Subject: Fan for our new ceiling filter units

Hello,

We build filter units for cleanroom ceilings. Each needs a centrifugal fan with its own motor. It draws prefiltered room air through our inlet ring and pressurises the box above the fine filter. We expect to take 20,000 a year.

We need 1,000 m³/h at 150 Pa static pressure. It runs on 230 V, 50 Hz, single phase with earth, through our three-pole plug behind the motor plate. It needs no speed control. It must never draw more than 170 W, whether the filter is new or clogged, and must protect itself if the wheel jams.

The fan bolts to our 2 mm motor plate with four M5 bolts on a 143 mm circle. A 20 mm cable hole lies 27 mm off the axis, midway between two bolts. Behind the plate's fan side there is 50 mm of room, and we can add one small screw hole there. The inlet ring is 215 mm outside. Its lip ends 180 mm in front of the motor plate, and the sheet that carries it is at 200 mm. The fan goes in through a 350 mm opening. One fitter lifts it overhead, so 5 kg is the limit.

Most units hang with the shaft upright and the inlet on top; some have the shaft level. Air is between -25 and 50 °C, with condensation after cold starts. The motor must be IP44. It runs day and night for at least three years without attention. Nothing may rub in the air stream, and the wheel is wiped with dilute isopropanol. Balance is to G6.3.

This is a middle-priced product: cost matters, but so does a quiet life afterwards. You make small fans and motors, and this volume carries dedicated tools. It doesn't carry skilled hand fitting on each wheel.

Regards,
Purchasing, filter units

# The design

**What the unit asks of the fan**

1,000 m³/h is 0.278 m³/s, so at 150 Pa the air itself takes 42 W. The inlet ring and motor plate fix the length. The 350 mm opening limits the wheel, and 170 W limits the motor. The wheel's main load is its own rotation. The motor must also survive condensation and a jam.

**Design decisions**

1. **A free-running wheel with backward-curved blades.** The box is already a pressure chamber, so the wheel can throw air out all round. A forward-curved wheel needs a scroll about 1.7 times its own diameter. Through a 350 mm opening that leaves a wheel of about 205 mm, smaller than the 215 mm inlet ring. Backward blades also keep the power from running away as the flow rises.

2. **Wheel diameter 315 mm.** At about 1,300 rpm the blade tips, at 150.5 mm radius, move at 20.5 m/s.
   - The outlet is 109 mm wide, so air leaves radially at 2.7 m/s. The blades meet the rim at about 23°.
   - After slip, the swirl is about 10.5 m/s: 1.2 × 20.5 × 10.5 = 258 Pa. With 70% of that as static pressure, I expect about 180 Pa.
   - A 280 mm wheel would scale to 142 Pa at only 700 m³/h. A 355 mm wheel doesn't pass the opening.

3. **The motor sits inside the wheel.** From the back plate's rim to the neck, the wheel takes 149 of the 185 mm depth. A motor behind it would have 36 mm. So the rotor is a bell that turns outside the stator, and the wheel is screwed to its flange. Incoming air cools the bell.

4. **A four-pole capacitor motor.** I estimate 79 W at the shaft and 53 W of motor loss, 132 W in all. A shaded-pole motor at some 30% efficiency would draw about 260 W. An electronic motor would draw less, but it pays for speed control that nobody asked for. The 4 µF capacitor is screwed behind the motor plate, away from the motor's heat, and can be changed with the fan in place. Its screw hole is 120 mm to one side of the axis and 51 mm toward the cable hole.

5. **An aluminium wheel.** Shroud and blades are 1.2 mm 5052-H32, the back plate 1.5 mm. The wheel weighs about 0.85 kg and the fan about 4.1 kg. The same wheel in steel would weigh 2.5 kg and bring the fan to 5.7 kg, over the limit. Bare aluminium can be wiped.

6. **Folded tabs hold the blades.** Each of the six blades has three tabs through the shroud and four through the back plate. One fixture presses all 42 over, with no welder or riveter. Each blade is part of a cone, so it rolls from flat sheet, and two pressed ribs stiffen it. At 1,400 rpm a blade pulls outward with just under 150 N (0.063 kg × 0.106 m × 147² rad²/s²).

7. **The neck runs round the inlet ring.** Its bore is 220 mm, which leaves 2.5 mm all round. It overlaps the lip by 5 mm. That gap is the only seal against backflow, and nothing touches.

8. **A 0.3 mm air gap from shared settings.** Both bearing seats and the stator's seat are cut in one chucking of the motor flange. The bell's bore, hub and wheel seat are cut in one chucking too. The stator's press fit stops 11 mm short of the front bearing seat, so that it doesn't squeeze the seat.

9. **Preloaded bearings.** Two 6001 bearings carry a 12 mm shaft. A spring compressed 9 mm at 7.3 N/mm gives 66 N, three times the 22 N weight of the turning parts, so the preload holds with the shaft upright or level. A shaft collar stops the rotor after 0.5 mm in a knock, before the 1.5 mm end gaps close.

10. **Water kept out without a rubbing seal.** The bell's skirt overlaps the flange's lip with a radial gap of 0.7 to 0.8 mm. At 1 mm or more the test wire for IP44 would enter, so this leaves 0.2 mm for the castings' run-out. Three 3.3 mm drains let condensate out with the shaft upright, or level with one of them at the bottom.

11. **Heat and jams.** Slot insulation and winding covers are PPS-GF40. A bimetal cut-out on a winding head opens at 150 °C and carries the current of both phases.

12. **The wheel comes off rearward.** The flange is 90 mm across and the wheel's bore 96 mm, so the wheel passes over the closed, tested motor. The 158 mm mounting foot therefore goes on afterwards. Three 6 mm holes in the back plate, at 73 mm radius, locate the tab fixture. They also pass a hex key, slightly slanted, to the mounting bolts at 71.5 mm.

**How each family is made**

- Shroud, back plate and foot: blanked, pressed and pierced. The shroud's slots are pierced after drawing.
- Blades: blanked, rolled with overbend, then ribbed in the press.
- Stator and rotor stacks: stamped from 0.5 mm electrical steel and interlocked. Teeth and bridges must be wide enough to stamp.
- Rotor bell: A380, die-cast through its stack, which also forms the cage. It needs draft and stock on the fits.
- Motor flange: A380, die-cast and turned.
- Shaft: stainless steel 420, turned, knurled where it enters the hub, and ground.
- Insulation and covers: injection moulded with draft.
- Windings and the tape between them: wound in place, with slot fill under one half.
- Balance clips: strip steel, formed soft and hardened.
- Preload spring: coiled from spring steel wire. Slot wedges: cut from aramid paper.
- Bought: bearings, screws, washers, circlip, shim, gland, cable, capacitor, cut-out.

**Order of assembly**

1. Insulate the stator, wind the main phase, tape its heads and wind the auxiliary phase. Fit wedges, cut-out, cable and covers, then varnish.
2. Thread the cable through the gland and screw down its earth core. Press the stator onto the flange's tube and fit the bearings.
3. Press the shaft into the bell and add the spring. Pass the shaft through the bearings, fit shim and circlip, and test the motor.
4. Slide the blades into the shroud along their lean, lay on the back plate and close the tabs.
5. Pass the wheel over the motor from behind, fit its five M5 screws, then screw on the foot.
6. Balance in the planes of both rims and snap on the clips. Connect the capacitor and plug. The fitter pulls the capacitor off its push-on connectors to thread the lead through the motor plate, since it doesn't pass the 20 mm hole.

**Check against the brief**

| Target | Verdict |
|---|---|
| 1,000 m³/h at 150 Pa | To be tested; about 180 Pa estimated |
| 170 W at any filter state | To be tested; about 132 W at the working point |
| 5 kg | Met: about 4.1 kg (stacks 1.7, wheel 0.85, castings 0.6, copper 0.35, foot 0.3, rest 0.3) |
| 350 mm opening | Met: 315.4 mm over the balance clip |
| Inlet ring | Met: 2.5 mm radial gap, 15 mm to the sheet that carries it |
| Motor plate | Met: 143 mm circle; the gland is 17.3 mm over its corners in the 20 mm hole |
| 50 mm behind the plate's fan side | Met: capacitor 22 mm, cable loop about 40 mm |
| Upright or level, -25 to 50 °C | To be tested; with the shaft level, one drain must be at the bottom, and drained water leaves the foot's dish only by the cable hole or under the rim. The hole leads it toward the plug, so it needs a seal round the gland, and the rim a drain notch; neither is in the model yet |
| IP44 | To be tested on the motor plate; the labyrinth's gap is at most 45.3 - 44.5 = 0.8 mm, too narrow for the 1 mm test wire, but the 3.3 mm drains are covered only once the fan is on its plate; the capacitor's push-on tags are still bare and need a cover |
| Three years without attention | To be tested; about 40,000 h estimated for the bearings; the capacitor's life class has still to be specified, for at least 26,280 h |
| Jammed wheel | To be tested |
| Nothing rubs; wipeable | Met in the air stream for rubbing (2.5 mm at the inlet ring, 0.7 mm at the labyrinth) and for wiping the bare aluminium; open for the balance clips, whose blackened steel rusts once isopropanol takes its oil, so they must become stainless spring steel |
| G6.3 | To be tested on every wheel |
| Supply and earth | Met for the three-pole plug and the flange, which has its own earth screw; to be tested for the rotor, earthed only through its bearings |
| No skilled hand fitting | Met for the wheel: one fixture closes its tabs |
| Middle price | Not costed |

The weakest place is each blade's innermost shroud tab, which the overhanging nose of the blade twists. At the other tabs' width of 10 mm I estimate 130 to 150 MPa there, against a yield of at least 160 MPa. That can leave only 7% in hand, too little where a blade could fly off, so this tab is 14 mm wide. The same twist then gives at most 150 × 10 / 14 = 107 MPa, at 1,400 rpm. Behind a clogged filter the wheel runs faster: at the motor's limit of 1,500 rpm it is 107 × (1,500 / 1,400)² = 123 MPa, which leaves 30%. The sharp corners at the tab's root and fatigue aren't in this sum and must be worked out before release. An overspeed run and a start-stop test on first samples must confirm it. I accept that the foot must come off before the wheel can.

design.py (build123d, millimetres) builds the pieces and their assembly, and ends with product, the parts list, where each made piece names the folder of its shop programs. Its other words: bodies: what moves as one, the first standing still; joins: how the copies of a body hold; joints: a tree, each at 0 in the pose drawn; after: joints that move first; flexible: thin and springy; cables: drawn only; order: each copy with the way it comes from, and how far; show: about six seconds of the product at work; stands: false if it is held, hung or bolted down; mounted: what a wall, door or bench holds; set: formed after fitting; along: threaded on before the wire is fixed; part_of: the larger machine; in_place: wound, tied or threaded where it sits; yearly: how many are made in a year; spec: the ratings, loads, sizes and flows of such a product; harnesses: wires and cables with their ends, holds and runs, cut to length.

FILE: design.py
"""Backward-curved centrifugal fan on an external rotor capacitor motor, for a fan filter unit."""
from functools import cache
from math import acos, atan2, cos, degrees, hypot, radians, sin, sqrt, tan

from build123d import *

# In the wheel's sheets, bell, rotor stack, shaft, flange and foot Z is the fan's axis: 0 at the mounting face, rising toward the inlet.

# Wheel
WHEEL_D, DEPTH, SHEET = 315, 185, 1.2
SHROUD_Z, INLET_D, NECK_BEND = 151, 220, 22  # on the shroud's inner face
SLOPE_FOOT_R, SLOPE = 132, 33  # the neck's curve runs straight under the inner slots, for their punches
FLAT_R = SLOPE_FOOT_R + NECK_BEND * tan(radians(SLOPE / 2))  # the shroud is flat outside this radius
RIM_H, RIM_BEND = 6, 3
PLATE_D, PLATE_Z, PLATE_T = 310, 42, 1.5
DISH_Z, DISH_TOP_R, DISH_FOOT_R, DISH_BEND = 51, 80, 92, 6
JIG_HOLES, JIG_ANGLE, SHROUD_JIG_R, PLATE_JIG_R = 3, 80, 146, 73  # for the pins of the tab-closing fixture
JIG_D, JIG_SLOT_L, PLATE_JIG_D = 4, 6.5, 6  # the plate's holes also pass a hex key to the mounting bolts

# Blades: each is part of a cone beside the fan's axis; places on it are (radius in the wheel, z)
BLADES = 6
CONE_OFFSET, CONE_BEARING, CONE_R, CONE_LEAN = 59, 117, 140.5, 9  # CONE_R: the hollow face at SHROUD_Z
LEADING_EDGE = [(75.5, DISH_Z), (81, 112), (84.5, 131), (89.5, 143), (96.5, 155), (104, 163)]
PEAK_R, TIP_R = 112, 150.5  # where the leading edge meets the shroud; the trailing edge
RIBS = [[(93.5, 133), (114, 113), (143.5, 111)], [(85, 96), (110, 82), (143.5, 82)]]
RIB_R, RIB_H = 4, 1.2
FRONT_TABS = (146, 133, 121)
BACK_TABS = (143, 123, 103, 79)  # the innermost holds the blade's nose to the top of the dish
TAB_W, TAB_FOLD, TAB_CORNER, SLOT_PLAY = 10, 3, 0.8, 0.2
NOSE_TAB_W = 14  # the innermost at the shroud, which the blade's nose twists
FRONT_SLOT_W, BACK_SLOT_W = 1.7, 2.8  # every tab bears on the outer wall of its slot

# Balance clips: width and place are chosen for each wheel, to G6.3 in the planes of both rims
CLIP_ANGLE, CLIP_W, CLIP_T, CLIP_LEG = -117, 10, 0.3, 2
BARB_BEND, BARB_ANGLE, BARB_TIP, BARB_PRESS = 0.5, 60, 0.55, 0.2
REAR_CLIP_ANGLE = CLIP_ANGLE + 180

# Rotor
ROTOR_D, NOSE_D, NOSE_Z, SHOULDER_D, SHOULDER_Z = 92, 62, 135, 78, 120
END_RING_D, END_RING_Z = 87, 108.5
POCKET_IN_R, POCKET_OUT_R, POCKET_Z = 12.5, 27, 131
NOSE_RIBS, NOSE_RIB_W, NOSE_RIB_ANGLE, SIDE_RIBS, SIDE_RIB_W = 12, 4, 2, 18, 3.5
COLLAR_D, COLLAR_Z, BOSS_D, BOSS_Z = 121, 56, 12, 59
WHEEL_SCREWS, WHEEL_SCREW_R, WHEEL_SCREW_ANGLE, WHEEL_SCREW_HOLE = 5, 53.5, 70, 5.5
SPIGOT_D, SPIGOT_PLAY, SPIGOT_Z, REAR_RING_Z, CEILING_Z = 96, 0.2, 48, 40, 117.5
SKIRT_R, SKIRT_Z, LABYRINTH = 45, 33, 0.6  # with draft the gap stays under the 1 mm test wire
HUB_R, HUB_Z, HUB_TOP = 10, 120, 133
BARS, BAR_D, SKEW = 34, 4.6, 12
BRIDGE, BORE_STOCK = 0.3, 0.45  # iron between bar and air gap, and what is bored off it after casting
DRAFT = 2

# Stator with two phases
STACK_Z, STACK_L, STATOR_D, AIR_GAP, LAMINATION = 46, 56, 70, 0.3, 0.5
STACK_TOP, STACK_MID = STACK_Z + STACK_L, STACK_Z + STACK_L / 2
POLES, SLOTS, SLOT_ROOT, SLOT_TOP, TOOTH, MOUTH = 4, 16, 22, 33.5, 4.2, 2  # 1.4 T in the yokes, 1.5 T in the teeth
LINER, WALL, HEAD_H, WEDGE_W, WEDGE_T, TAPE_T = 0.8, 1, 12, 6.5, 0.3, 0.3
HEAD_FOOT = STACK_L / 2 + WALL  # from the middle of the stack
HEAD_END = HEAD_FOOT + HEAD_H
ROTOR_BORE, DISC_R = STATOR_D + 2 * AIR_GAP, STATOR_D / 2 - 0.6
BAR_R, WEDGE_L = ROTOR_BORE / 2 + BRIDGE + BAR_D / 2, 2 * HEAD_END - 1
HEAD_IN_R, HEAD_OUT_R = 20.5, 32.3
MAIN_HEAD_R, KNUCKLE_H = (22.4, 27), (7, 1.5)  # its outside at foot and end; its height over its own slots, inside and outside
LEAD_R, LEAD_ANGLE, PROTECTOR_ANGLE = 27, 90, 160
PROTECTOR, WINDOW = (6.5, 15, 4), (8, 20)

# Shaft and ISO 15 size 6001 bearings
SHAFT_D, SHAFT_Z, SHAFT_CHAMFER, PRESS = 12, 27.5, 0.5, 0.02
JOURNAL_D = SHAFT_D - 0.01  # g6: the inner rings slide under the preload
STOP_D, STOP_GAP = 13.5, 0.5  # a collar that seats on the hub, and meets the front inner ring in a knock
KNURL_L = 6  # the seats of hub and stator are knurled this far from their shoulders
BEARING_D, BEARING_W, INNER_RING_D, REAR_BEARING_Z, FRONT_BEARING_Z = 28, 8, 17.1, 32, 102
SHIM_T, GROOVE_D, GROOVE_W, CIRCLIP_T = 0.5, 11.5, 1.1, 1  # groove to DIN 471
GROOVE_TOP = REAR_BEARING_Z - SHIM_T
TUBE_D, TUBE_BORE, TUBE_TOP = 32, 25, FRONT_BEARING_Z + BEARING_W
TUBE_FOOT_D, TUBE_MOUTH_D, STATOR_PRESS, LEAD_IN, SEAT_LEAD = 36, 29.2, 0.03, 0.2, 1.5
FIT_TOP = FRONT_BEARING_Z - 11  # the stator's press fit ends here, so that it leaves the front bearing seat true
SEAT_D = BEARING_D - 0.02  # N7, for aluminium that runs warm
SPRING_D, SPRING_WIRE, SPRING_L = 17, 1.6, HUB_Z - TUBE_TOP

# Motor flange, which passes through the wheel's bore, and the foot that is screwed on behind it
FLANGE_D, FLANGE_Z, DECK_T, CAST_WALL = 90, 14, 5, 3
DECK_Z = FLANGE_Z + DECK_T
FOOT_SCREWS, FOOT_SCREW_R, FOOT_SCREW_HOLE, POST_D, POST_Z = 4, 37, 5.5, 11, 23
EARTH_R, EARTH_ANGLE, EARTH_TAG_T = 29, -90, 0.8
DRAIN_R, DRAIN_D, FOOT_DRAIN_D = 37.5, 3.3, 5
FOOT_D, FOOT_T, FOOT_TOP_R, FOOT_BASE_R, FOOT_BEND = 158, 2, 48, 60, 6
MOUNT_PCD, MOUNT_HOLE = 143, 5.6  # four M5 bolts to the unit's motor plate
GLAND_D, GLAND_HOLE = 12, 19  # M12 x 1.5 entry to EN 62444; the gland passes this hole in the foot and in the motor plate

# Run capacitor: on the lead, screwed to the back of the unit's motor plate
CAPACITOR, CAPACITOR_AT, LUG_T, TAG_Y, TAG_Z = (30, 38, 20), (120, 27, -2), 2, 7, (-6, -14)

# Ratings: WATTS and AMPS are the most on the plate; with its filter the fan takes about 130 W
VOLTS, WATTS, RPM, AMPS, MAIN_AMPS, AUX_AMPS = 230, 150, 1300, 0.7, 0.52, 0.46

AXIS_HEIGHT, WHEEL_TURN = WHEEL_D / 2, 20


def polar(radius, angle, z=0):
    return Vector(radius * cos(radians(angle)), radius * sin(radians(angle)), z)


def ring_of(radius, count, start=0):
    return [Rot(Z=start + 360 * i / count) * Pos(radius, 0) for i in range(count)]


CONE_AXIS = polar(CONE_OFFSET, CONE_BEARING)
WHEEL_SCREW_PLACES = ring_of(WHEEL_SCREW_R, WHEEL_SCREWS, WHEEL_SCREW_ANGLE)
FOOT_SCREW_PLACES = ring_of(FOOT_SCREW_R, FOOT_SCREWS, 45)
DRAIN_PLACES = ring_of(DRAIN_R, 4, LEAD_ANGLE)[1:]
GLAND_PLACE, EARTH_PLACE = Pos(polar(LEAD_R, LEAD_ANGLE)), Pos(polar(EARTH_R, EARTH_ANGLE))
MOUNT_PLACES = ring_of(MOUNT_PCD / 2, 4, 45)
SLOT_PLACES = ring_of(0, SLOTS, 180 / SLOTS)
SHROUD_JIG_PLACES = ring_of(SHROUD_JIG_R, JIG_HOLES, JIG_ANGLE)
PLATE_JIG_PLACES = ring_of(PLATE_JIG_R, JIG_HOLES, JIG_ANGLE)


def turned(*corners):
    """A solid of revolution about Z from corners (r, z) or (r, z, fillet radius)."""
    with BuildPart() as body:
        with BuildSketch(Plane.XZ) as section:
            with BuildLine():
                Polyline([corner[:2] for corner in corners], close=True)
            make_face()
            for r, z, radius in (corner for corner in corners if len(corner) == 3):
                fillet(section.vertices().sort_by_distance((r, z, 0))[0], radius)
        revolve(axis=Axis.Z)
    return body.part


def tube(inner_r, outer_r, z0, z1):
    return turned((inner_r, z0), (outer_r, z0), (outer_r, z1), (inner_r, z1))


# ---------------------------------------------------------------- wheel
def cone_radius(z):
    return CONE_R + (z - SHROUD_Z) * tan(radians(CONE_LEAN))


def on_blade(r, z, out=0):
    """The point at radius r and height z that lies `out` behind the blade's hollow face."""
    radius = cone_radius(z) + out
    spread = acos((r**2 - CONE_OFFSET**2 - radius**2) / (2 * CONE_OFFSET * radius))
    return CONE_AXIS + polar(radius, CONE_BEARING - degrees(spread), z)


def shroud_line(out):
    """From the inlet to the rim, `out` off the face that the blades meet."""
    neck, foot = INLET_D / 2 + out, SLOPE_FOOT_R + out * tan(radians(SLOPE / 2))
    rim, z = WHEEL_D / 2 - out, SHROUD_Z + out
    return [(neck, DEPTH), (neck, z + (foot - neck) * tan(radians(SLOPE)), NECK_BEND - out), (foot, z, NECK_BEND - out),
            (rim, z, RIM_BEND + SHEET - out), (rim, SHROUD_Z + RIM_H)]


@cache
def shroud_form():
    return turned(*shroud_line(0), *shroud_line(SHEET)[::-1])


def on_shroud(r, out=0):
    plumb = Axis((0, r, 0), (0, 0, 1))
    return on_blade(r, shroud_form().find_intersection_points(plumb)[0][0].Z, out)


@cache
def plate_form():
    return turned(*plate_line(0), *plate_line(PLATE_T)[::-1])


def on_plate(r):
    plumb = Axis((0, r, 0), (0, 0, 1))
    return on_blade(r, plate_form().find_intersection_points(plumb)[-1][0].Z, SHEET)


def tab_width(edge, r):
    return NOSE_TAB_W if edge is on_shroud and r == FRONT_TABS[-1] else TAB_W


def tab_root(edge, r):
    """Both ends of a tab's root, on the face of the blade from which its slot is laid out."""
    along = edge(r + 1) - edge(r - 1)
    return [edge(r) + along * (side * tab_width(edge, r) / 2 / hypot(along.X, along.Y)) for side in (-1, 1)]


def tab_place(edge, r):
    """The middle of that root, with Y along it in plan."""
    start, end = tab_root(edge, r)
    return Pos(edge(r)) * Rot(Z=degrees(atan2(start.X - end.X, end.Y - start.Y)))


def tab_slots(edge, radii, side, width):
    """The corners in plan of one sheet's slots, which reach from that face toward `side`."""
    slots = []
    for r in radii:
        start, end = (Vector(p.X, p.Y) for p in tab_root(edge, r))
        along = (end - start).normalized()
        start, end = start - along * SLOT_PLAY, end + along * SLOT_PLAY
        near, far = (Vector(side * across / along.Y, 0) for across in (-SLOT_PLAY, width - SLOT_PLAY))
        corners = [start + near, start + far, end + far, end + near][::side]
        slots += [[p.rotate(Axis.Z, 360 * i / BLADES) for p in corners] for i in range(BLADES)]
    return slots


def shroud_slots():
    """Close on both sides: each blade goes in along its own lean."""
    return tab_slots(on_shroud, FRONT_TABS, 1, FRONT_SLOT_W)


def plate_slots():
    """Widened toward the hub, so that the plate passes over all the leaning tabs at once."""
    return tab_slots(on_plate, BACK_TABS, -1, BACK_SLOT_W)


def plate_line(out):
    """From the bore to the rim, `out` off the face that the blades meet."""
    shift = out * tan(atan2(DISH_Z - PLATE_Z, DISH_FOOT_R - DISH_TOP_R) / 2)
    rim = PLATE_D / 2 - out
    return [(SPIGOT_D / 2, DISH_Z - out), (DISH_TOP_R - shift, DISH_Z - out, DISH_BEND + PLATE_T - out),
            (DISH_FOOT_R - shift, PLATE_Z - out, DISH_BEND + out),
            (rim, PLATE_Z - out, RIM_BEND + PLATE_T - out), (rim, PLATE_Z - RIM_H)]


def make_shroud():
    with BuildPart() as shroud:
        add(shroud_form())
        with BuildSketch():
            for corners in shroud_slots():
                Polygon(corners, align=None)
            with Locations(SHROUD_JIG_PLACES):
                SlotOverall(JIG_SLOT_L, JIG_D)
        extrude(amount=DEPTH, mode=Mode.SUBTRACT)
    return shroud.part


def make_back_plate():
    with BuildPart() as plate:
        add(plate_form())
        with BuildSketch():
            for corners in plate_slots():
                Polygon(corners, align=None)
            with Locations(PLATE_JIG_PLACES):
                Circle(PLATE_JIG_D / 2)
            with Locations(WHEEL_SCREW_PLACES):
                Circle(WHEEL_SCREW_HOLE / 2)
        extrude(amount=DEPTH, mode=Mode.SUBTRACT)
    return plate.part


@cache
def blade_form(out):
    """The cone within the blade's hollow face (out = 0) or its back (out = SHEET), with the two ribs sunk in."""
    with BuildPart() as form:
        with Locations(Pos(CONE_AXIS) * Rot(Z=180)):
            wall = out / cos(radians(CONE_LEAN))
            Cone(cone_radius(0) + wall, cone_radius(200) + wall, 200, align=(Align.CENTER, Align.CENTER, Align.MIN))
        radius, sunk = RIB_R + SHEET - out, RIB_R + SHEET - RIB_H
        for rib in RIBS:
            with BuildLine():
                path = ThreePointArc([on_blade(r + sunk, z, sunk) for r, z in rib])
            with BuildPart(mode=Mode.SUBTRACT):
                ends = [Plane(path @ end, x_dir=path @ end - path.arc_center, z_dir=path % end) for end in (0, 1)]
                with BuildSketch(ends[0]):
                    Circle(radius)
                sweep(path=path)
                with Locations(ends[0]):
                    Sphere(radius, -90, 0, align=None)
                with Locations(ends[1]):
                    Sphere(radius, 0, 90, align=None)
    return form.part


def closed_tabs(edge, radii, side, line, thickness):
    """The ends of one edge's tabs, lying on the outside of the sheet that `line` describes."""
    with BuildPart() as tabs:
        for r in radii:
            with BuildSketch(Plane(tab_place(edge, r))):
                with Locations((side * (BACK_SLOT_W - TAB_FOLD) / 2, 0)):
                    RectangleRounded(BACK_SLOT_W + TAB_FOLD, tab_width(edge, r), TAB_CORNER)
            extrude(amount=TAB_W, both=True)
        add(turned(*line(thickness), *line(thickness + SHEET)[::-1]), mode=Mode.INTERSECT)
        if side > 0:
            add(blade_form(SHEET), mode=Mode.INTERSECT)
        else:
            add(blade_form(0), mode=Mode.SUBTRACT)
    return tabs.part


def make_blade(closed=True):
    """With its tabs pressed over, or still straight as it leaves the die."""
    nose = [on_blade(r, z) for r, z in LEADING_EDGE] + [on_shroud(PEAK_R, SHEET)]
    neck = [on_shroud(PEAK_R + (FLAT_R - PEAK_R) * i / 12, SHEET) for i in range(13)]
    foot = [on_shroud(TIP_R + SHEET), on_plate(TIP_R), on_blade(DISH_FOOT_R + 2, PLATE_Z), on_blade(DISH_TOP_R, DISH_Z)]
    nose, neck, foot = ([Vector(p.Y, p.Z) for p in points] for points in (nose, neck, foot))
    proud = SHEET / 2 if closed else SHEET + TAB_FOLD
    tabs = [(tab_root(on_shroud, r), (SHEET + proud) * hypot(1, on_shroud(r - 1).Z - on_shroud(r).Z)) for r in FRONT_TABS]
    tabs += [(tab_root(on_plate, r)[::-1], -PLATE_T - proud) for r in BACK_TABS]
    with BuildPart() as blade:
        with BuildSketch(Plane.YZ):
            with BuildLine():
                Spline(nose, tangents=[nose[1] - nose[0], nose[-1] - nose[-2]])
                Spline(neck)
                Polyline(neck[-1], *foot, nose[0])
            make_face()
            for (a, b), h in tabs:
                with BuildSketch() as tab:
                    Polygon((a.Y, a.Z - h), (b.Y, b.Z - h), (b.Y, b.Z + h), (a.Y, a.Z + h), align=None)
                    if not closed:
                        fillet(tab.vertices(), TAB_CORNER)
        extrude(amount=WHEEL_D / 2)
        add(blade_form(SHEET), mode=Mode.INTERSECT)
        add(blade_form(0), mode=Mode.SUBTRACT)
        if closed:
            add(closed_tabs(on_shroud, FRONT_TABS, 1, shroud_line, SHEET))
            add(closed_tabs(on_plate, BACK_TABS, -1, plate_line, PLATE_T))
    return blade.part


def barb_leg(sheet):
    """The length of a clip's outer leg at which the free barb lies BARB_PRESS within the rim's heel."""
    heel, angle = RIM_BEND + sheet, radians(BARB_ANGLE)
    reach, drop = BARB_BEND * (1 - cos(angle)) + BARB_TIP * sin(angle), BARB_BEND * sin(angle) + BARB_TIP * cos(angle)
    return RIM_H - heel + sqrt((heel - BARB_PRESS)**2 - (heel - reach)**2) - drop


def make_balance_clip(sheet=SHEET):
    """Seated on a rim's edge at the origin; the barb of its outer leg snaps in behind the rim's heel."""
    middle = (sheet + CLIP_T) / 2
    with BuildPart() as clip:
        with BuildSketch(Plane.XZ):
            with BuildLine():
                inner = Line((-middle, -CLIP_LEG), (-middle, 0))
                loop = JernArc(inner @ 1, inner % 1, middle, -180)
                outer = PolarLine(loop @ 1, barb_leg(sheet), -90)
                barb = JernArc(outer @ 1, outer % 1, BARB_BEND + CLIP_T / 2, -BARB_ANGLE)
                PolarLine(barb @ 1, BARB_TIP, -90 - BARB_ANGLE)
            trace(line_width=CLIP_T)
        extrude(amount=CLIP_W / 2, both=True)
    return clip.part


def make_rear_balance_clip():
    return make_balance_clip(PLATE_T)


# ---------------------------------------------------------------- rotor
def cage_bars():
    """The skew's helix is drawn as two chords."""
    points = [polar(BAR_R, share * SKEW, STACK_Z + share * STACK_L) for share in (0, 0.5, 1)]
    with BuildPart() as bar:
        for start, end in zip(points, points[1:]):
            with BuildSketch(Plane(start)):
                Circle(BAR_D / 2)
            extrude(amount=(end - start).length, dir=(end - start).normalized())
    return [place * bar.part for place in ring_of(0, BARS)]


def make_rotor_stack(stock=0):
    with BuildPart() as stack:
        add(tube(ROTOR_BORE / 2 - stock, ROTOR_D / 2, STACK_Z, STACK_TOP))
        add(cage_bars(), mode=Mode.SUBTRACT)
    return stack.part


def bell_nose(stock=0):
    """The cage's front end ring (`stock` is bored out of it) and the closed end, with its cooling ribs and hub."""
    outer, bore, nose, shoulder = ROTOR_D / 2, ROTOR_BORE / 2, NOSE_D / 2, SHOULDER_D / 2
    with BuildPart() as side_ribs:
        with BuildSketch(Plane.XY.offset(SHOULDER_Z - 1)):
            with PolarLocations((nose + shoulder) / 2, SIDE_RIBS):
                Rectangle(shoulder - nose + 3, SIDE_RIB_W)
        extrude(amount=NOSE_Z - SHOULDER_Z, taper=DRAFT)
        add(turned((0, SHOULDER_Z - 1), (shoulder - 0.5, SHOULDER_Z - 1), (shoulder - 1, SHOULDER_Z + 2),
                   (nose - 1, NOSE_Z - 1.5), (0, NOSE_Z - 1.5)), mode=Mode.INTERSECT)
    with BuildPart() as bell:
        add(turned((bore - stock, STACK_TOP), (outer, STACK_TOP), (outer - 0.1, STACK_TOP + 2), (END_RING_D / 2, END_RING_Z, 1.5),
                   (shoulder + 0.5, END_RING_Z, 1), (shoulder, SHOULDER_Z, 0.4), (nose + 0.5, SHOULDER_Z, 1),
                   (nose, NOSE_Z, 1), (POCKET_OUT_R, NOSE_Z, 0.5), (POCKET_OUT_R - 0.5, POCKET_Z, 0.8),  # pockets
                   (POCKET_IN_R + 0.5, POCKET_Z, 0.8), (POCKET_IN_R, NOSE_Z, 0.8), (HUB_R, NOSE_Z, 0.8),
                   (HUB_R - 0.5, HUB_TOP), (0, HUB_TOP), (0, HUB_Z), (HUB_R, HUB_Z),  # hub
                   (HUB_R + 0.5, POCKET_Z - CAST_WALL, 1.5),
                   (nose - 3.5, POCKET_Z - CAST_WALL, 1.5), (nose - 2.8, CEILING_Z, 1.5), (bore - 1.7 * stock, CEILING_Z, 0.2 + stock)))
        add(side_ribs.part)
        with BuildSketch(Plane.XY.offset(POCKET_Z)):
            with PolarLocations((POCKET_IN_R + POCKET_OUT_R) / 2, NOSE_RIBS, NOSE_RIB_ANGLE):
                Rectangle(POCKET_OUT_R - POCKET_IN_R + 2.5, NOSE_RIB_W)
        extrude(amount=NOSE_Z - POCKET_Z - 0.8, taper=2 * DRAFT)
    return bell.part


def bell_collar(stock=0):
    """The cage's rear end ring, the wheel's seat round the stack (`stock` is turned off both), and the labyrinth's skirt."""
    outer, bore, spigot = ROTOR_D / 2, ROTOR_BORE / 2, (SPIGOT_D - SPIGOT_PLAY) / 2
    with BuildPart() as bell:
        add(turned((bore - stock, STACK_Z), (outer, STACK_Z), (outer, COLLAR_Z), (COLLAR_D / 2 + stock / 2, COLLAR_Z),
                   (COLLAR_D / 2 + stock, DISH_Z - stock), (spigot + stock, DISH_Z - stock),
                   (spigot + stock * 0.7, SPIGOT_Z), (spigot - 0.15, SPIGOT_Z), (spigot - 0.5, SKIRT_Z), (SKIRT_R + 0.3, SKIRT_Z),
                   (SKIRT_R, REAR_RING_Z, 0.8), (bore - stock / 3, REAR_RING_Z)))
        with BuildSketch(Plane.XY.offset(COLLAR_Z)):
            with Locations(WHEEL_SCREW_PLACES):
                Circle(BOSS_D / 2)
        extrude(amount=BOSS_Z - COLLAR_Z, taper=5 * DRAFT)
    return bell.part


def make_rotor_bell():
    with BuildPart() as bell:
        add([bell_nose(), *cage_bars(), bell_collar()])
        Hole(SHAFT_D / 2)
        with Locations(WHEEL_SCREW_PLACES):
            Hole(5 / 2)  # M5
    return bell.part


def make_shaft():
    with BuildPart() as shaft:
        add(tube(0, JOURNAL_D / 2, SHAFT_Z, HUB_Z))
        add(tube(0, STOP_D / 2, TUBE_TOP + STOP_GAP, HUB_Z))
        add(tube(0, (SHAFT_D + PRESS) / 2, HUB_Z, NOSE_Z))
        rims = shaft.edges().filter_by(GeomType.CIRCLE).sort_by(Axis.Z)
        chamfer([rims[0], rims[-1]], SHAFT_CHAMFER)
        add(tube(GROOVE_D / 2, SHAFT_D, GROOVE_TOP - GROOVE_W, GROOVE_TOP), mode=Mode.SUBTRACT)
    return shaft.part


def make_preload_spring():
    return tube(SPRING_D / 2 - SPRING_WIRE, SPRING_D / 2, 0, SPRING_L)


# ---------------------------------------------------------------- stator, about the middle of its stack
def slot_section(inset, mouth=True, wedge=0):
    """One slot between parallel teeth, on +X."""
    half = radians(180 / SLOTS)
    side = [(x, x * tan(half) - (TOOTH / 2 + inset) / cos(half)) for x in (SLOT_TOP - inset - wedge, SLOT_ROOT + inset)]
    if mouth:
        side = [(STATOR_D / 2 + 1, MOUTH / 2), (SLOT_TOP - inset, MOUTH / 2)] + side
    with BuildSketch() as slot:
        Polygon(*side, *[(x, -y) for x, y in side[::-1]], align=None)
    return slot.sketch


def make_stator_stack(stock=0):
    with BuildPart() as stack:
        with BuildSketch():
            Circle(STATOR_D / 2 + stock)
            Circle(TUBE_D / 2 - stock, mode=Mode.SUBTRACT)
            with Locations(SLOT_PLACES):
                add(slot_section(0), mode=Mode.SUBTRACT)
        extrude(amount=STACK_L / 2, both=True)
    return stack.part


def make_insulation():
    """Slot liners, end discs and collars, moulded onto the stack."""
    face, collar = STACK_L / 2, HEAD_IN_R
    with BuildPart() as slot:
        with BuildSketch():
            add(slot_section(LINER))
        with BuildSketch(Plane.XY.offset(face + WALL)):
            offset(slot_section(LINER), 0.27, kind=Kind.INTERSECTION)  # draft
        loft(ruled=True)
    with BuildPart() as insulation:
        add(turned((collar - 1.8, face), (DISC_R, face), (DISC_R, face + WALL), (collar, face + WALL),
                   (collar - 0.3, HEAD_END + WALL), (collar - 1.5, HEAD_END + WALL)))
        with BuildSketch():
            with Locations(SLOT_PLACES):
                add(slot_section(0, mouth=False))
        extrude(amount=face)
        with Locations(SLOT_PLACES):
            add(slot.part, mode=Mode.SUBTRACT)
        mirror(about=Plane.XY)
    return insulation.part


def main_head(out=0):
    """The main coils bend inward over their own slots and run round inside the auxiliary slots; grown by `out`."""
    foot, end = (r + out for r in MAIN_HEAD_R)
    inside, outside = (HEAD_FOOT + h + out for h in KNUCKLE_H)
    spread = degrees(out / foot)
    with BuildPart() as head:
        add(turned((HEAD_IN_R, HEAD_FOOT), (foot, HEAD_FOOT), (end, HEAD_END), (HEAD_IN_R, HEAD_END)))
        with BuildSketch(*[Plane(place * Plane.XZ.location) for place in ring_of(0, POLES, -spread)]):
            Polygon((HEAD_IN_R, HEAD_FOOT), (HEAD_OUT_R, HEAD_FOOT), (HEAD_OUT_R, outside), (HEAD_IN_R, inside), align=None)
        revolve(axis=Axis.Z, revolution_arc=180 / POLES + 2 * spread)
    return head.part


def winding(first_slot, head):
    """One phase: a pair of slots for each pole, and a head at each end."""
    with BuildPart() as phase:
        with BuildSketch():
            with Locations(SLOT_PLACES[first_slot::SLOTS // POLES] + SLOT_PLACES[first_slot + 1::SLOTS // POLES]):
                add(slot_section(LINER, mouth=False, wedge=WEDGE_T))
        extrude(amount=HEAD_FOOT)
        add(head)
        mirror(about=Plane.XY)
    return phase.part


def make_main_winding():
    return winding(0, main_head())


def make_phase_insulation():
    """Glass cloth tape round a main head, drawn only where it parts the phases."""
    with BuildPart() as tape:
        add(main_head(TAPE_T))
        add(main_head(), mode=Mode.SUBTRACT)
    return tape.part


def make_auxiliary_winding():
    """Its heads arch over the taped main coils."""
    return winding(2, tube(HEAD_IN_R, HEAD_OUT_R, HEAD_FOOT, HEAD_END) - main_head(TAPE_T))


def make_slot_wedge():
    """Shuts a slot's mouth, and runs on past both heads to the covers, which locate it."""
    with BuildPart() as wedge:
        with BuildSketch():
            Rectangle(WEDGE_W, WEDGE_L)
        extrude(amount=WEDGE_T)
    return wedge.part


def make_winding_cover():
    """Its windows pass the leads and the protector at the rear, and air at the front."""
    inner, top = HEAD_IN_R - 0.2, DISC_R - 0.25
    with BuildPart() as cover:
        add(turned((inner, HEAD_END), (top - WALL, HEAD_END, 0.3), (DISC_R - WALL, HEAD_FOOT), (DISC_R, HEAD_FOOT),
                   (top, HEAD_END + WALL, WALL + 0.3), (inner, HEAD_END + WALL)))
        with BuildSketch(Plane.XY.offset(HEAD_END)):
            for angle in (LEAD_ANGLE, PROTECTOR_ANGLE):
                with PolarLocations(LEAD_R, 1, -angle):
                    RectangleRounded(*WINDOW, 2)
        extrude(amount=WALL, mode=Mode.SUBTRACT)
    return cover.part


# ---------------------------------------------------------------- motor flange
def tube_line():
    """The bearing tube as machined: up the bore past both seats, then down the stator's seat to its shoulder."""
    seat, land, outer = SEAT_D / 2, TUBE_BORE / 2, (TUBE_D + STATOR_PRESS) / 2
    lead = (TUBE_D - LEAD_IN) / 2
    return [(seat, REAR_BEARING_Z), (seat, REAR_BEARING_Z + BEARING_W), (land, REAR_BEARING_Z + BEARING_W),
            (land, FRONT_BEARING_Z), (seat, FRONT_BEARING_Z), (seat, TUBE_TOP), (lead, TUBE_TOP),
            (lead, FIT_TOP + 1), (outer, FIT_TOP), (outer, STACK_Z)]


def flange_casting(bearing_tube, stock=0):
    """A cup round the bearing tube, its lip inside the rotor's skirt; `stock` on its back, rim and the stator's shoulder."""
    rim, back, lip, lip_z = FLANGE_D / 2, FLANGE_Z - stock, SKIRT_R - LABYRINTH, REAR_RING_Z - 1.5
    mouth, root = TUBE_MOUTH_D / 2, TUBE_FOOT_D / 2
    with BuildPart() as flange:
        add(turned((rim + stock, back), (mouth + 0.6, back), (mouth, REAR_BEARING_Z - SEAT_LEAD), *bearing_tube,
                   (root, STACK_Z + stock), (root + 0.6, DECK_Z, 1), (lip - CAST_WALL, DECK_Z, 1), (lip - 2.2, lip_z), (lip, lip_z),
                   (lip + 0.4, DECK_Z), (rim + stock / 2, DECK_Z)))
        with Locations(*FOOT_SCREW_PLACES, EARTH_PLACE):
            add(turned((0, DECK_Z), (POST_D / 2 + 0.3, DECK_Z), (POST_D / 2, POST_Z, 0.5), (0, POST_Z)))
    return flange.part


def make_motor_flange():
    with BuildPart() as flange:
        add(flange_casting(tube_line()))
        with Locations(FOOT_SCREW_PLACES):
            Hole(5 / 2)  # M5
        with Locations(EARTH_PLACE):
            Hole(4 / 2)  # M4
        with Locations(GLAND_PLACE):
            Hole(GLAND_D / 2)
        with Locations(DRAIN_PLACES):  # condensate leaves here, with the shaft upright or level
            Hole(DRAIN_D / 2)
    return flange.part


def foot_line(out):
    """From the axis to the rim, `out` off the mounting face's side."""
    top = FLANGE_Z - FOOT_T
    shift = out * tan(atan2(top, FOOT_BASE_R - FOOT_TOP_R) / 2)
    return [(0, top + out), (FOOT_TOP_R + shift, top + out, FOOT_BEND + out),
            (FOOT_BASE_R + shift, out, FOOT_BEND + FOOT_T - out), (FOOT_D / 2, out)]


FOOT_HOLES = [(MOUNT_PLACES, MOUNT_HOLE), (FOOT_SCREW_PLACES, FOOT_SCREW_HOLE), (DRAIN_PLACES, FOOT_DRAIN_D), ([GLAND_PLACE], GLAND_HOLE)]


def make_mounting_foot():
    """Its middle shuts the bearing tube."""
    with BuildPart() as foot:
        add(turned(*foot_line(0), *foot_line(FOOT_T)[::-1]))
        for places, d in FOOT_HOLES:
            with Locations(places):
                Hole(d / 2)
    return foot.part


# ---------------------------------------------------------------- bought parts
def make_screw(d, length):
    """ISO 7045 pan head."""
    head_d, head_h = {4: (8, 3.1), 5: (9.5, 3.7)}[d]
    with BuildPart() as screw:
        add(turned((0, -length), (d / 2 - 0.5, -length), (d / 2, 0.5 - length), (d / 2, 0), (head_d / 2, 0),
                   (head_d / 2, head_h, 0.55 * head_h), (0, head_h)))
        with BuildSketch(Plane.XY.offset(head_h)):
            Rectangle(d, 1)
            Rectangle(1, d)
        extrude(amount=-2, mode=Mode.SUBTRACT)
    return screw.part


def make_circlip():
    with BuildPart() as circlip:
        with BuildSketch():
            with Locations((-0.3, 0)):
                Circle(7.3)
            with Locations((7.3, 2.2), (7.3, -2.2)):
                Circle(1.7)
                Circle(0.85, mode=Mode.SUBTRACT)
            Circle(GROOVE_D / 2, mode=Mode.SUBTRACT)
            Rectangle(10, 1.2, align=(Align.MIN, Align.CENTER), mode=Mode.SUBTRACT)
        extrude(amount=CIRCLIP_T)
    return circlip.part


def make_protector():
    with BuildPart() as protector:
        Box(*PROTECTOR, align=(Align.CENTER, Align.CENTER, Align.MAX))
        fillet(protector.edges().filter_by(Axis.Y), 1)
    return protector.part


def make_capacitor():
    """About the middle of the face that it lies on."""
    with BuildPart() as capacitor:
        Box(*CAPACITOR, align=(Align.CENTER, Align.CENTER, Align.MAX))
        fillet(capacitor.edges().filter_by(Axis.X), 1.5)
        with BuildSketch():
            with Locations((0, CAPACITOR[1] / 2 + 5)):
                RectangleRounded(10, 16, 3)
                Circle(4.3 / 2, mode=Mode.SUBTRACT)
        extrude(amount=-LUG_T)
        with Locations([(-CAPACITOR[0] / 2, y, z) for y in (-TAG_Y, TAG_Y) for z in TAG_Z]):
            Box(7, 4.8, 0.8, align=(Align.MAX, Align.CENTER, Align.CENTER))  # DIN 46244 tabs
    return capacitor.part


def make_gland():
    with BuildPart() as gland:
        add(turned((0, -8), (6, -8), (6, 5.5), (7.4, 5.5), (7.4, 22, 3), (0, 22)))
        for z, height in ((0, 3.5), (7, 9)):
            with BuildSketch(Plane.XY.offset(z)):
                RegularPolygon(15 / 2, 6, major_radius=False)
            extrude(amount=height)
        Hole(5.8 / 2)
    return gland.part


FAN = Pos(0, 0, AXIS_HEIGHT) * Rot(X=90)
ROTOR = FAN * Rot(Z=WHEEL_TURN)
STATOR = FAN * Pos(Z=STACK_MID)
FLIP = Rot(X=180)
WASHER_T = 0.5
ON_WASHER = Pos(Z=WASHER_T)

if __name__ == "__main__":
    blade, wedge, winding_cover, tape = make_blade(), make_slot_wedge(), make_winding_cover(), make_phase_insulation()
    screw, washer = make_screw(5, 10), tube(5.3 / 2, 10 / 2, 0, WASHER_T)
    wheel_seats = [ROTOR * place * Pos(Z=DISH_Z - PLATE_T) * FLIP for place in WHEEL_SCREW_PLACES]
    foot_seats = [FAN * place * Pos(Z=FLANGE_Z - FOOT_T) * FLIP for place in FOOT_SCREW_PLACES]
    earth_seat = FAN * EARTH_PLACE * Pos(Z=POST_Z + EARTH_TAG_T)
    inner_ring = tube(SHAFT_D / 2, INNER_RING_D / 2, 0, BEARING_W)
    outer_ring = tube(INNER_RING_D / 2 + 0.3, BEARING_D / 2, 0, BEARING_W)
    bearings = [FAN * Pos(Z=z) for z in (REAR_BEARING_Z, FRONT_BEARING_Z)]
    clip_place = Rot(Z=CLIP_ANGLE) * Pos((WHEEL_D - SHEET) / 2, 0, SHROUD_Z + RIM_H)
    rear_clip_place = Rot(Z=REAR_CLIP_ANGLE) * Pos((PLATE_D - PLATE_T) / 2, 0, PLATE_Z - RIM_H) * FLIP
    assembly = Compound(children=[
        FAN * make_mounting_foot(),  # Mounting foot-1
        FAN * make_motor_flange(),  # Motor flange-1
        STATOR * make_stator_stack(),  # Stator stack-1
        STATOR * make_insulation(),  # Insulation-1
        STATOR * make_main_winding(),  # Main winding-1
        STATOR * Rot(Z=180 / POLES) * FLIP * tape,  # Phase insulation-1
        STATOR * tape,  # Phase insulation-2
        STATOR * make_auxiliary_winding(),  # Auxiliary winding-1
        *[STATOR * place * Plane.YZ.offset(SLOT_TOP - LINER - WEDGE_T).location * wedge for place in SLOT_PLACES],  # Slot wedge
        STATOR * FLIP * winding_cover,  # Winding cover-1
        STATOR * winding_cover,  # Winding cover-2
        STATOR * Rot(Z=PROTECTOR_ANGLE) * Pos(LEAD_R, 0, -HEAD_END) * make_protector(),  # Thermal protector-1
        FAN * GLAND_PLACE * Pos(Z=FLANGE_Z) * FLIP * make_gland(),  # Cable gland-1
        FAN * Pos(CAPACITOR_AT) * make_capacitor(),  # Capacitor-1
        earth_seat * tube(4.3 / 2, 9 / 2, 0, WASHER_T),  # Earth washer-1
        earth_seat * ON_WASHER * make_screw(4, 8),  # Earth screw-1
        *[seat * washer for seat in foot_seats],  # Foot washer
        *[seat * ON_WASHER * screw for seat in foot_seats],  # Foot screw
        *[place * outer_ring for place in bearings],  # Bearing outer ring
        *[place * inner_ring for place in bearings],  # Bearing inner ring
        ROTOR * make_rotor_stack(),  # Rotor stack-1
        ROTOR * make_rotor_bell(),  # Rotor bell-1
        ROTOR * make_shaft(),  # Shaft-1
        ROTOR * Pos(Z=TUBE_TOP) * make_preload_spring(),  # Preload spring-1
        ROTOR * Pos(Z=GROOVE_TOP) * tube(SHAFT_D / 2 + 0.05, 17 / 2, 0, SHIM_T),  # Shim washer-1
        ROTOR * Pos(Z=GROOVE_TOP - CIRCLIP_T) * make_circlip(),  # Circlip-1
        ROTOR * make_back_plate(),  # Back plate-1
        *[ROTOR * place * blade for place in ring_of(0, BLADES)],  # Blade
        ROTOR * make_shroud(),  # Shroud-1
        ROTOR * clip_place * make_balance_clip(),  # Balance clip-1
        ROTOR * rear_clip_place * make_rear_balance_clip(),  # Rear balance clip-1
        *[seat * washer for seat in wheel_seats],  # Wheel washer
        *[seat * ON_WASHER * screw for seat in wheel_seats],  # Wheel screw
    ])


def copies(name, count):
    return [f"{name}-{i + 1}" for i in range(count)]


def at(x, y, z):
    """A point of the fan in the product's frame."""
    return [x, -z, AXIS_HEIGHT + y]


def way(x, y, z):
    return [x, -z, y]


FRONT, REAR, OUTWARD, INWARD = way(0, 0, 1), way(0, 0, -1), way(1, 0, 0), way(-1, 0, 0)
blades, washers, wheel_screws = copies("Blade", BLADES), copies("Wheel washer", WHEEL_SCREWS), copies("Wheel screw", WHEEL_SCREWS)
wedges, phases = copies("Slot wedge", SLOTS), ["Main winding-1", "Auxiliary winding-1"]
tapes, clips = copies("Phase insulation", 2), ["Balance clip-1", "Rear balance clip-1"]
blade_leans = [way(*polar(-tan(radians(CONE_LEAN)), WHEEL_TURN + 360 * i / BLADES, -1)) for i in range(BLADES)]
head_z, main_r, aux_r = STACK_MID - HEAD_END, LEAD_R - 1.3, LEAD_R + 1.3
protector_end = polar(LEAD_R, PROTECTOR_ANGLE, head_z - 2.5) + polar(PROTECTOR[1] / 2, PROTECTOR_ANGLE - 90)
supply_plug = at(75, -30, -35)


def clip_path(angle, side):
    """A clip is laid with its barb against the rim's outside, then pushed home over the edge."""
    return [way(*polar(out, WHEEL_TURN + angle, side * up)) for out, up in ((CLIP_T, CLIP_LEG), (1, 0.5), (20, 0))]


def winding_end(copy, by, r, turn=0):
    return {"on": copy, "by": by, "at": at(*polar(r, LEAD_ANGLE + turn, head_z)), "out": REAR, "after": phases[1]}


def capacitor_tag(y, z):
    place = Vector(CAPACITOR_AT) + Vector(-CAPACITOR[0] / 2 - 1, y, z)
    return {"on": "Capacitor-1", "by": "spade 4.8", "at": at(*place), "out": INWARD, "fitted_in_place": True, "after": "Capacitor-1"}


product = {
    "name": "Centrifugal fan for a fan filter unit",
    "yearly": 20000,
    "part_of": "fan filter unit",  # which carries the switch, fuse, guard and inlet ring
    "stands": False,
    "mounted": ["Mounting foot-1", "Capacitor-1"],
    "pieces": {
        "Shroud": {"folder": "shroud", "material": "aluminium 5052-H32", "finish": "aluminium"},
        "Blade": {"folder": "blade", "material": "aluminium 5052-H32", "finish": "aluminium", "set": True},
        "Back plate": {"folder": "back_plate", "material": "aluminium 5052-H32", "finish": "aluminium"},
        "Balance clip": {"folder": "balance_clip", "material": "steel C45", "finish": "blackened steel", "flexible": True},
        "Rear balance clip": {"folder": "rear_balance_clip", "material": "steel C45", "finish": "blackened steel", "flexible": True},
        "Rotor bell": {"folder": "rotor_bell", "material": "aluminium A380", "finish": "black paint"},
        "Rotor stack": {"folder": "rotor_stack", "material": "electrical steel M400-50A", "finish": "black paint"},
        "Shaft": {"folder": "shaft", "material": "stainless steel 420", "finish": "stainless steel"},
        "Preload spring": {"folder": "preload_spring", "material": "spring steel", "finish": "blackened steel"},
        "Motor flange": {"folder": "motor_flange", "material": "aluminium A380", "finish": "aluminium"},
        "Stator stack": {"folder": "stator_stack", "material": "electrical steel M400-50A", "finish": "steel"},
        "Insulation": {"folder": "insulation", "material": "PPS-GF40", "finish": "black plastic"},
        "Main winding": {"folder": "main_winding", "material": "copper winding", "finish": "copper"},
        "Auxiliary winding": {"folder": "auxiliary_winding", "material": "copper winding", "finish": "copper"},
        "Phase insulation": {"folder": "phase_insulation", "material": "insulation winding", "finish": "white plastic"},
        "Slot wedge": {"folder": "slot_wedge", "material": "aramid paper", "finish": "white plastic"},
        "Winding cover": {"folder": "winding_cover", "material": "PPS-GF40", "finish": "black plastic"},
        "Mounting foot": {"folder": "mounting_foot", "material": "galvanised steel DX51D", "finish": "zinc steel"},
        "Bearing outer ring": {"bought": "BEARING 6001"},
        "Bearing inner ring": {"bought": "BEARING 6001"},
        "Shim washer": {"bought": "shim washer 12 x 17 x 0.5", "material": "spring steel", "finish": "steel"},
        "Circlip": {"bought": "circlip DIN 471 12 x 1", "material": "spring steel", "finish": "blackened steel", "flexible": True},
        "Wheel screw": {"bought": "ISO7045 M5x10"},
        "Wheel washer": {"bought": "DIN137 M5"},
        "Foot screw": {"bought": "ISO7045 M5x10"},
        "Foot washer": {"bought": "DIN137 M5"},
        "Earth screw": {"bought": "ISO7045 M4x8"},
        "Earth washer": {"bought": "DIN137 M4"},
        "Cable gland": {"bought": "GLAND M12"},
        "Capacitor": {"bought": "run capacitor 4 uF 450 V, 40/85/21, class S2", "finish": "black plastic", "grams": 30},
        "Thermal protector": {"bought": "bimetal thermal cut-out 150 C 250 V 2.5 A", "finish": "white plastic", "grams": 2},
    },
    "bodies": {
        "frame": ["Mounting foot-1", "Motor flange-1"],
        "rotor": ["Rotor bell-1", "Rotor stack-1", "Shaft-1", "Preload spring-1", "Shim washer-1", "Circlip-1",
                  *copies("Bearing inner ring", 2), "Back plate-1", "Shroud-1", *clips,
                  *blades, *washers, *wheel_screws],
    },
    "joins": [
        *[[blade, sheet, "stake"] for blade in blades for sheet in ("Back plate-1", "Shroud-1")],
        ["Balance clip-1", "Shroud-1", "snap"],
        ["Rear balance clip-1", "Back plate-1", "snap"],
        ["Rotor bell-1", "Rotor stack-1", "overmould"],  # die-cast through the stack
        ["Shaft-1", "Rotor bell-1", "press"],
        ["Circlip-1", "Shaft-1", "snap"],  # opened with pliers and let into its groove
        ["Insulation-1", "Stator stack-1", "overmould"],
        ["Stator stack-1", "Motor flange-1", "press"],
        *[[ring, "Motor flange-1", "press"] for ring in copies("Bearing outer ring", 2)],
        # no adhesive: lacing and one dip in varnish bind the finished stator
        *[[copy, "Insulation-1", "glue"] for copy in phases + copies("Winding cover", 2)],
        *[[wedge, phases[slot // 2 % 2], "glue"] for slot, wedge in enumerate(wedges)],
        *[[copy, "Main winding-1", "glue"] for copy in tapes + ["Thermal protector-1"]],
    ],
    # clockwise seen from the inlet; rotor and wheel reach earth only through the preloaded bearings
    "joints": [{"name": "spin", "type": "hinge", "on": "frame", "moves": "rotor", "at": at(0, 0, STACK_MID), "axis": REAR}],
    "order": [
        {"group": "stator", "steps": [
            {"put": ["Stator stack-1"]},
            {"put": ["Insulation-1"], "from": FRONT, "travel": 80},
            {"put": ["Main winding-1"], "in_place": "wound"},
            {"put": tapes, "in_place": "wound"},
            {"put": ["Auxiliary winding-1"], "in_place": "wound"},
            {"put": wedges, "from": FRONT, "travel": 90},
            {"put": ["Thermal protector-1"], "from": REAR, "travel": 20},
            {"put": ["Winding cover-1"], "from": REAR, "travel": 30},
            {"put": ["Winding cover-2"], "from": FRONT, "travel": 30}]},
        {"group": "wheel", "steps": [
            {"put": ["Shroud-1"]},
            *[{"put": [blade], "from": lean, "travel": 30} for blade, lean in zip(blades, blade_leans)],
            {"put": ["Back plate-1"], "from": REAR, "travel": 30}]},
        {"group": "rotor", "steps": [
            {"put": ["Rotor stack-1"]},
            {"put": ["Rotor bell-1"], "from": FRONT, "travel": 80},
            {"put": ["Shaft-1"], "from": REAR, "travel": 110},
            {"put": ["Preload spring-1"], "from": REAR, "travel": 100}]},
        {"put": ["Motor flange-1"]},
        {"put": ["Cable gland-1"], "from": REAR, "travel": 30},
        {"put": ["Earth washer-1"], "from": FRONT, "travel": 100},
        {"put": ["Earth screw-1"], "from": FRONT, "travel": 100},
        {"put": ["@stator"], "from": FRONT, "travel": 90},
        {"put": ["Bearing outer ring-1", "Bearing inner ring-1"], "from": REAR, "travel": 60},
        {"put": ["Bearing outer ring-2", "Bearing inner ring-2"], "from": FRONT, "travel": 30},
        {"put": ["@rotor"], "from": FRONT, "travel": 100},
        {"put": ["Shim washer-1"], "from": REAR, "travel": 60},
        {"put": ["Circlip-1"], "from": REAR, "travel": 60},
        {"put": ["@wheel"], "from": REAR, "travel": 200},  # over the closed and tested motor
        {"put": washers, "from": REAR, "travel": 60},
        {"put": wheel_screws, "from": REAR, "travel": 60},
        {"put": ["Mounting foot-1"], "from": REAR, "travel": 40},
        {"put": copies("Foot washer", FOOT_SCREWS), "from": REAR, "travel": 40},
        {"put": copies("Foot screw", FOOT_SCREWS), "from": REAR, "travel": 40},
        {"put": ["Balance clip-1"], "path": clip_path(CLIP_ANGLE, 1)},
        {"put": ["Rear balance clip-1"], "path": clip_path(REAR_CLIP_ANGLE, -1)},
        {"put": ["Capacitor-1"], "from": REAR, "travel": 30},
    ],
    "harnesses": [
        # Joined to the windings before covers and varnish. It is threaded through the slack gland and earthed while the
        # stator lies beside the flange, and drawn back as the stator is pressed home. 870 mm long, drawn short
        {"name": "Motor cable", "after": "@stator",
         "ends": {
             "main": winding_end(phases[0], "solder", main_r), "main tail": winding_end(phases[0], "lead", main_r, 14),
             "aux": winding_end(phases[1], "solder", aux_r), "aux tail": winding_end(phases[1], "lead", aux_r, 14),
             "cutout": {"on": "Thermal protector-1", "by": "lead", "at": at(*protector_end),
                        "out": way(*polar(1, PROTECTOR_ANGLE - 90)), "row": way(*polar(1, PROTECTOR_ANGLE)), "pitch": 2},
             "earth": {"on": "Earth screw-1", "by": "ring M4", "at": at(*polar(EARTH_R, EARTH_ANGLE, POST_Z)), "out": OUTWARD,
                       "row": FRONT, "after": "Earth screw-1"},
             "inner": {"by": "strip", "at": at(*polar(LEAD_R, LEAD_ANGLE, POST_Z)), "along": FRONT},
             "outer": {"by": "strip", "at": at(45, LEAD_R, -35), "along": OUTWARD},
             "neutral": capacitor_tag(-TAG_Y, TAG_Z[1]), "shifted": capacitor_tag(TAG_Y, TAG_Z[1]),
             "feed": capacitor_tag(-TAG_Y, TAG_Z[0]),  # the twin of the tag that takes the main winding's core
             "plug": {"by": "Mini-Fit 3", "at": supply_plug, "out": way(0, 1, 0), "row": OUTWARD, "mates": "Supply cable.socket",
                      "fitted_in_place": True, "after": "Capacitor-1"}},
         "holds": {"gland": {"by": "Cable gland-1", "at": at(*polar(LEAD_R, LEAD_ANGLE, FLANGE_Z - 16)), "along": REAR}},
         "runs": [["inner", 25, "gland", 64, "outer"], ["inner", 8.3, "main"], ["inner", 8.3, "aux"], ["inner", 31, "cutout"],
                  ["main tail", 23, "cutout"], ["aux tail", 24, "cutout"],
                  ["inner", 105, *[at(*polar(35, angle, POST_Z + 4)) for angle in (45, 0, -40)], "earth"],
                  *[{"via": via, "cover": "sleeve"} for via in (
                      ["outer", 55, "neutral"], ["outer", 55, "shifted"], ["outer", 65, "plug"], ["plug", 60, "feed"])]],
         "cables": [{"kind": "4x0.5 silicone cable", "d": 5.7, "from": "outer", "to": "inner",
                     "cores": [["L", "1", "1", "brown", AMPS], ["N", "2", "2", "blue", MAIN_AMPS],
                               ["Z", "3", "3", "black", AUX_AMPS], ["PE", "4", "4", "green-yellow", 0]]}],
         "wires": [["L", "plug.1", "outer.1", "0.5 mm2 silicone brown", AMPS],
                   ["N", "plug.2", "feed.1", "0.5 mm2 silicone blue", AMPS],
                   ["PE", "plug.3", "outer.4", "0.5 mm2 silicone green-yellow"],
                   ["N", "neutral.1", "outer.2", "0.5 mm2 silicone blue", MAIN_AMPS],
                   ["Z", "shifted.1", "outer.3", "0.5 mm2 silicone black", AUX_AMPS],
                   ["L", "inner.1", "cutout.2", "0.5 mm2 silicone brown", AMPS],
                   ["N", "inner.2", "main.1", "0.5 mm2 silicone blue", MAIN_AMPS],
                   ["Z", "inner.3", "aux.1", "0.5 mm2 silicone black", AUX_AMPS],
                   ["PE", "inner.4", "earth.1", "0.5 mm2 silicone green-yellow"],
                   ["COMMON", "main tail.1", "cutout.1", "AWG22 PTFE white", MAIN_AMPS],
                   ["COMMON", "aux tail.1", "cutout.1", "AWG22 PTFE white", AUX_AMPS]]},
        {"name": "Supply cable", "after": "Capacitor-1",
         "ends": {"mains": {"by": "open", "at": at(75, -90, -35), "out": way(0, 1, 0)},
                  "socket": {"by": "Mini-Fit 3", "at": supply_plug, "out": way(0, -1, 0), "row": OUTWARD, "mates": "Motor cable.plug"}},
         "runs": [["mains", 50, "socket"]],
         "cables": [{"kind": "3x0.75 cable", "d": 5.7, "from": "mains", "to": "socket",
                     "cores": [["L", "1", "1", "brown", AMPS], ["N", "2", "2", "blue", AMPS], ["PE", "3", "3", "green-yellow", 0]]}]},
    ],
    "show": [{"move": {"spin": 2160}, "seconds": 6}],
    "spec": {
        "size": [WHEEL_D, DEPTH - CAPACITOR_AT[2] + CAPACITOR[2], WHEEL_D],  # the fan is DEPTH deep; its capacitor lies behind it
        "volts": VOLTS, "watts": WATTS, "rpm": RPM, "ip": 44, "range_c": [-30, 60],
        "mates": [["Mounting foot-1", f"PCD {MOUNT_PCD}", at(0, 0, 0), REAR],
                  ["Shroud-1", f"inlet ring {INLET_D}", at(0, 0, DEPTH), FRONT]],
        # the pressure is that at shut-off, where the lightly loaded wheel runs at over 1,400 rpm
        "flows": [{"of": "air", "bar": 0.003, "in": at(0, 0, DEPTH - 5), "out": at(0, TIP_R - 5, (PLATE_Z + SHROUD_Z) / 2), "bore": 40}],
        # each blade's own pull at 1,400 rpm
        "loads": [{"on": "Blade-1", "newtons": 150, "way": way(*polar(1, 45))}],
    },
}
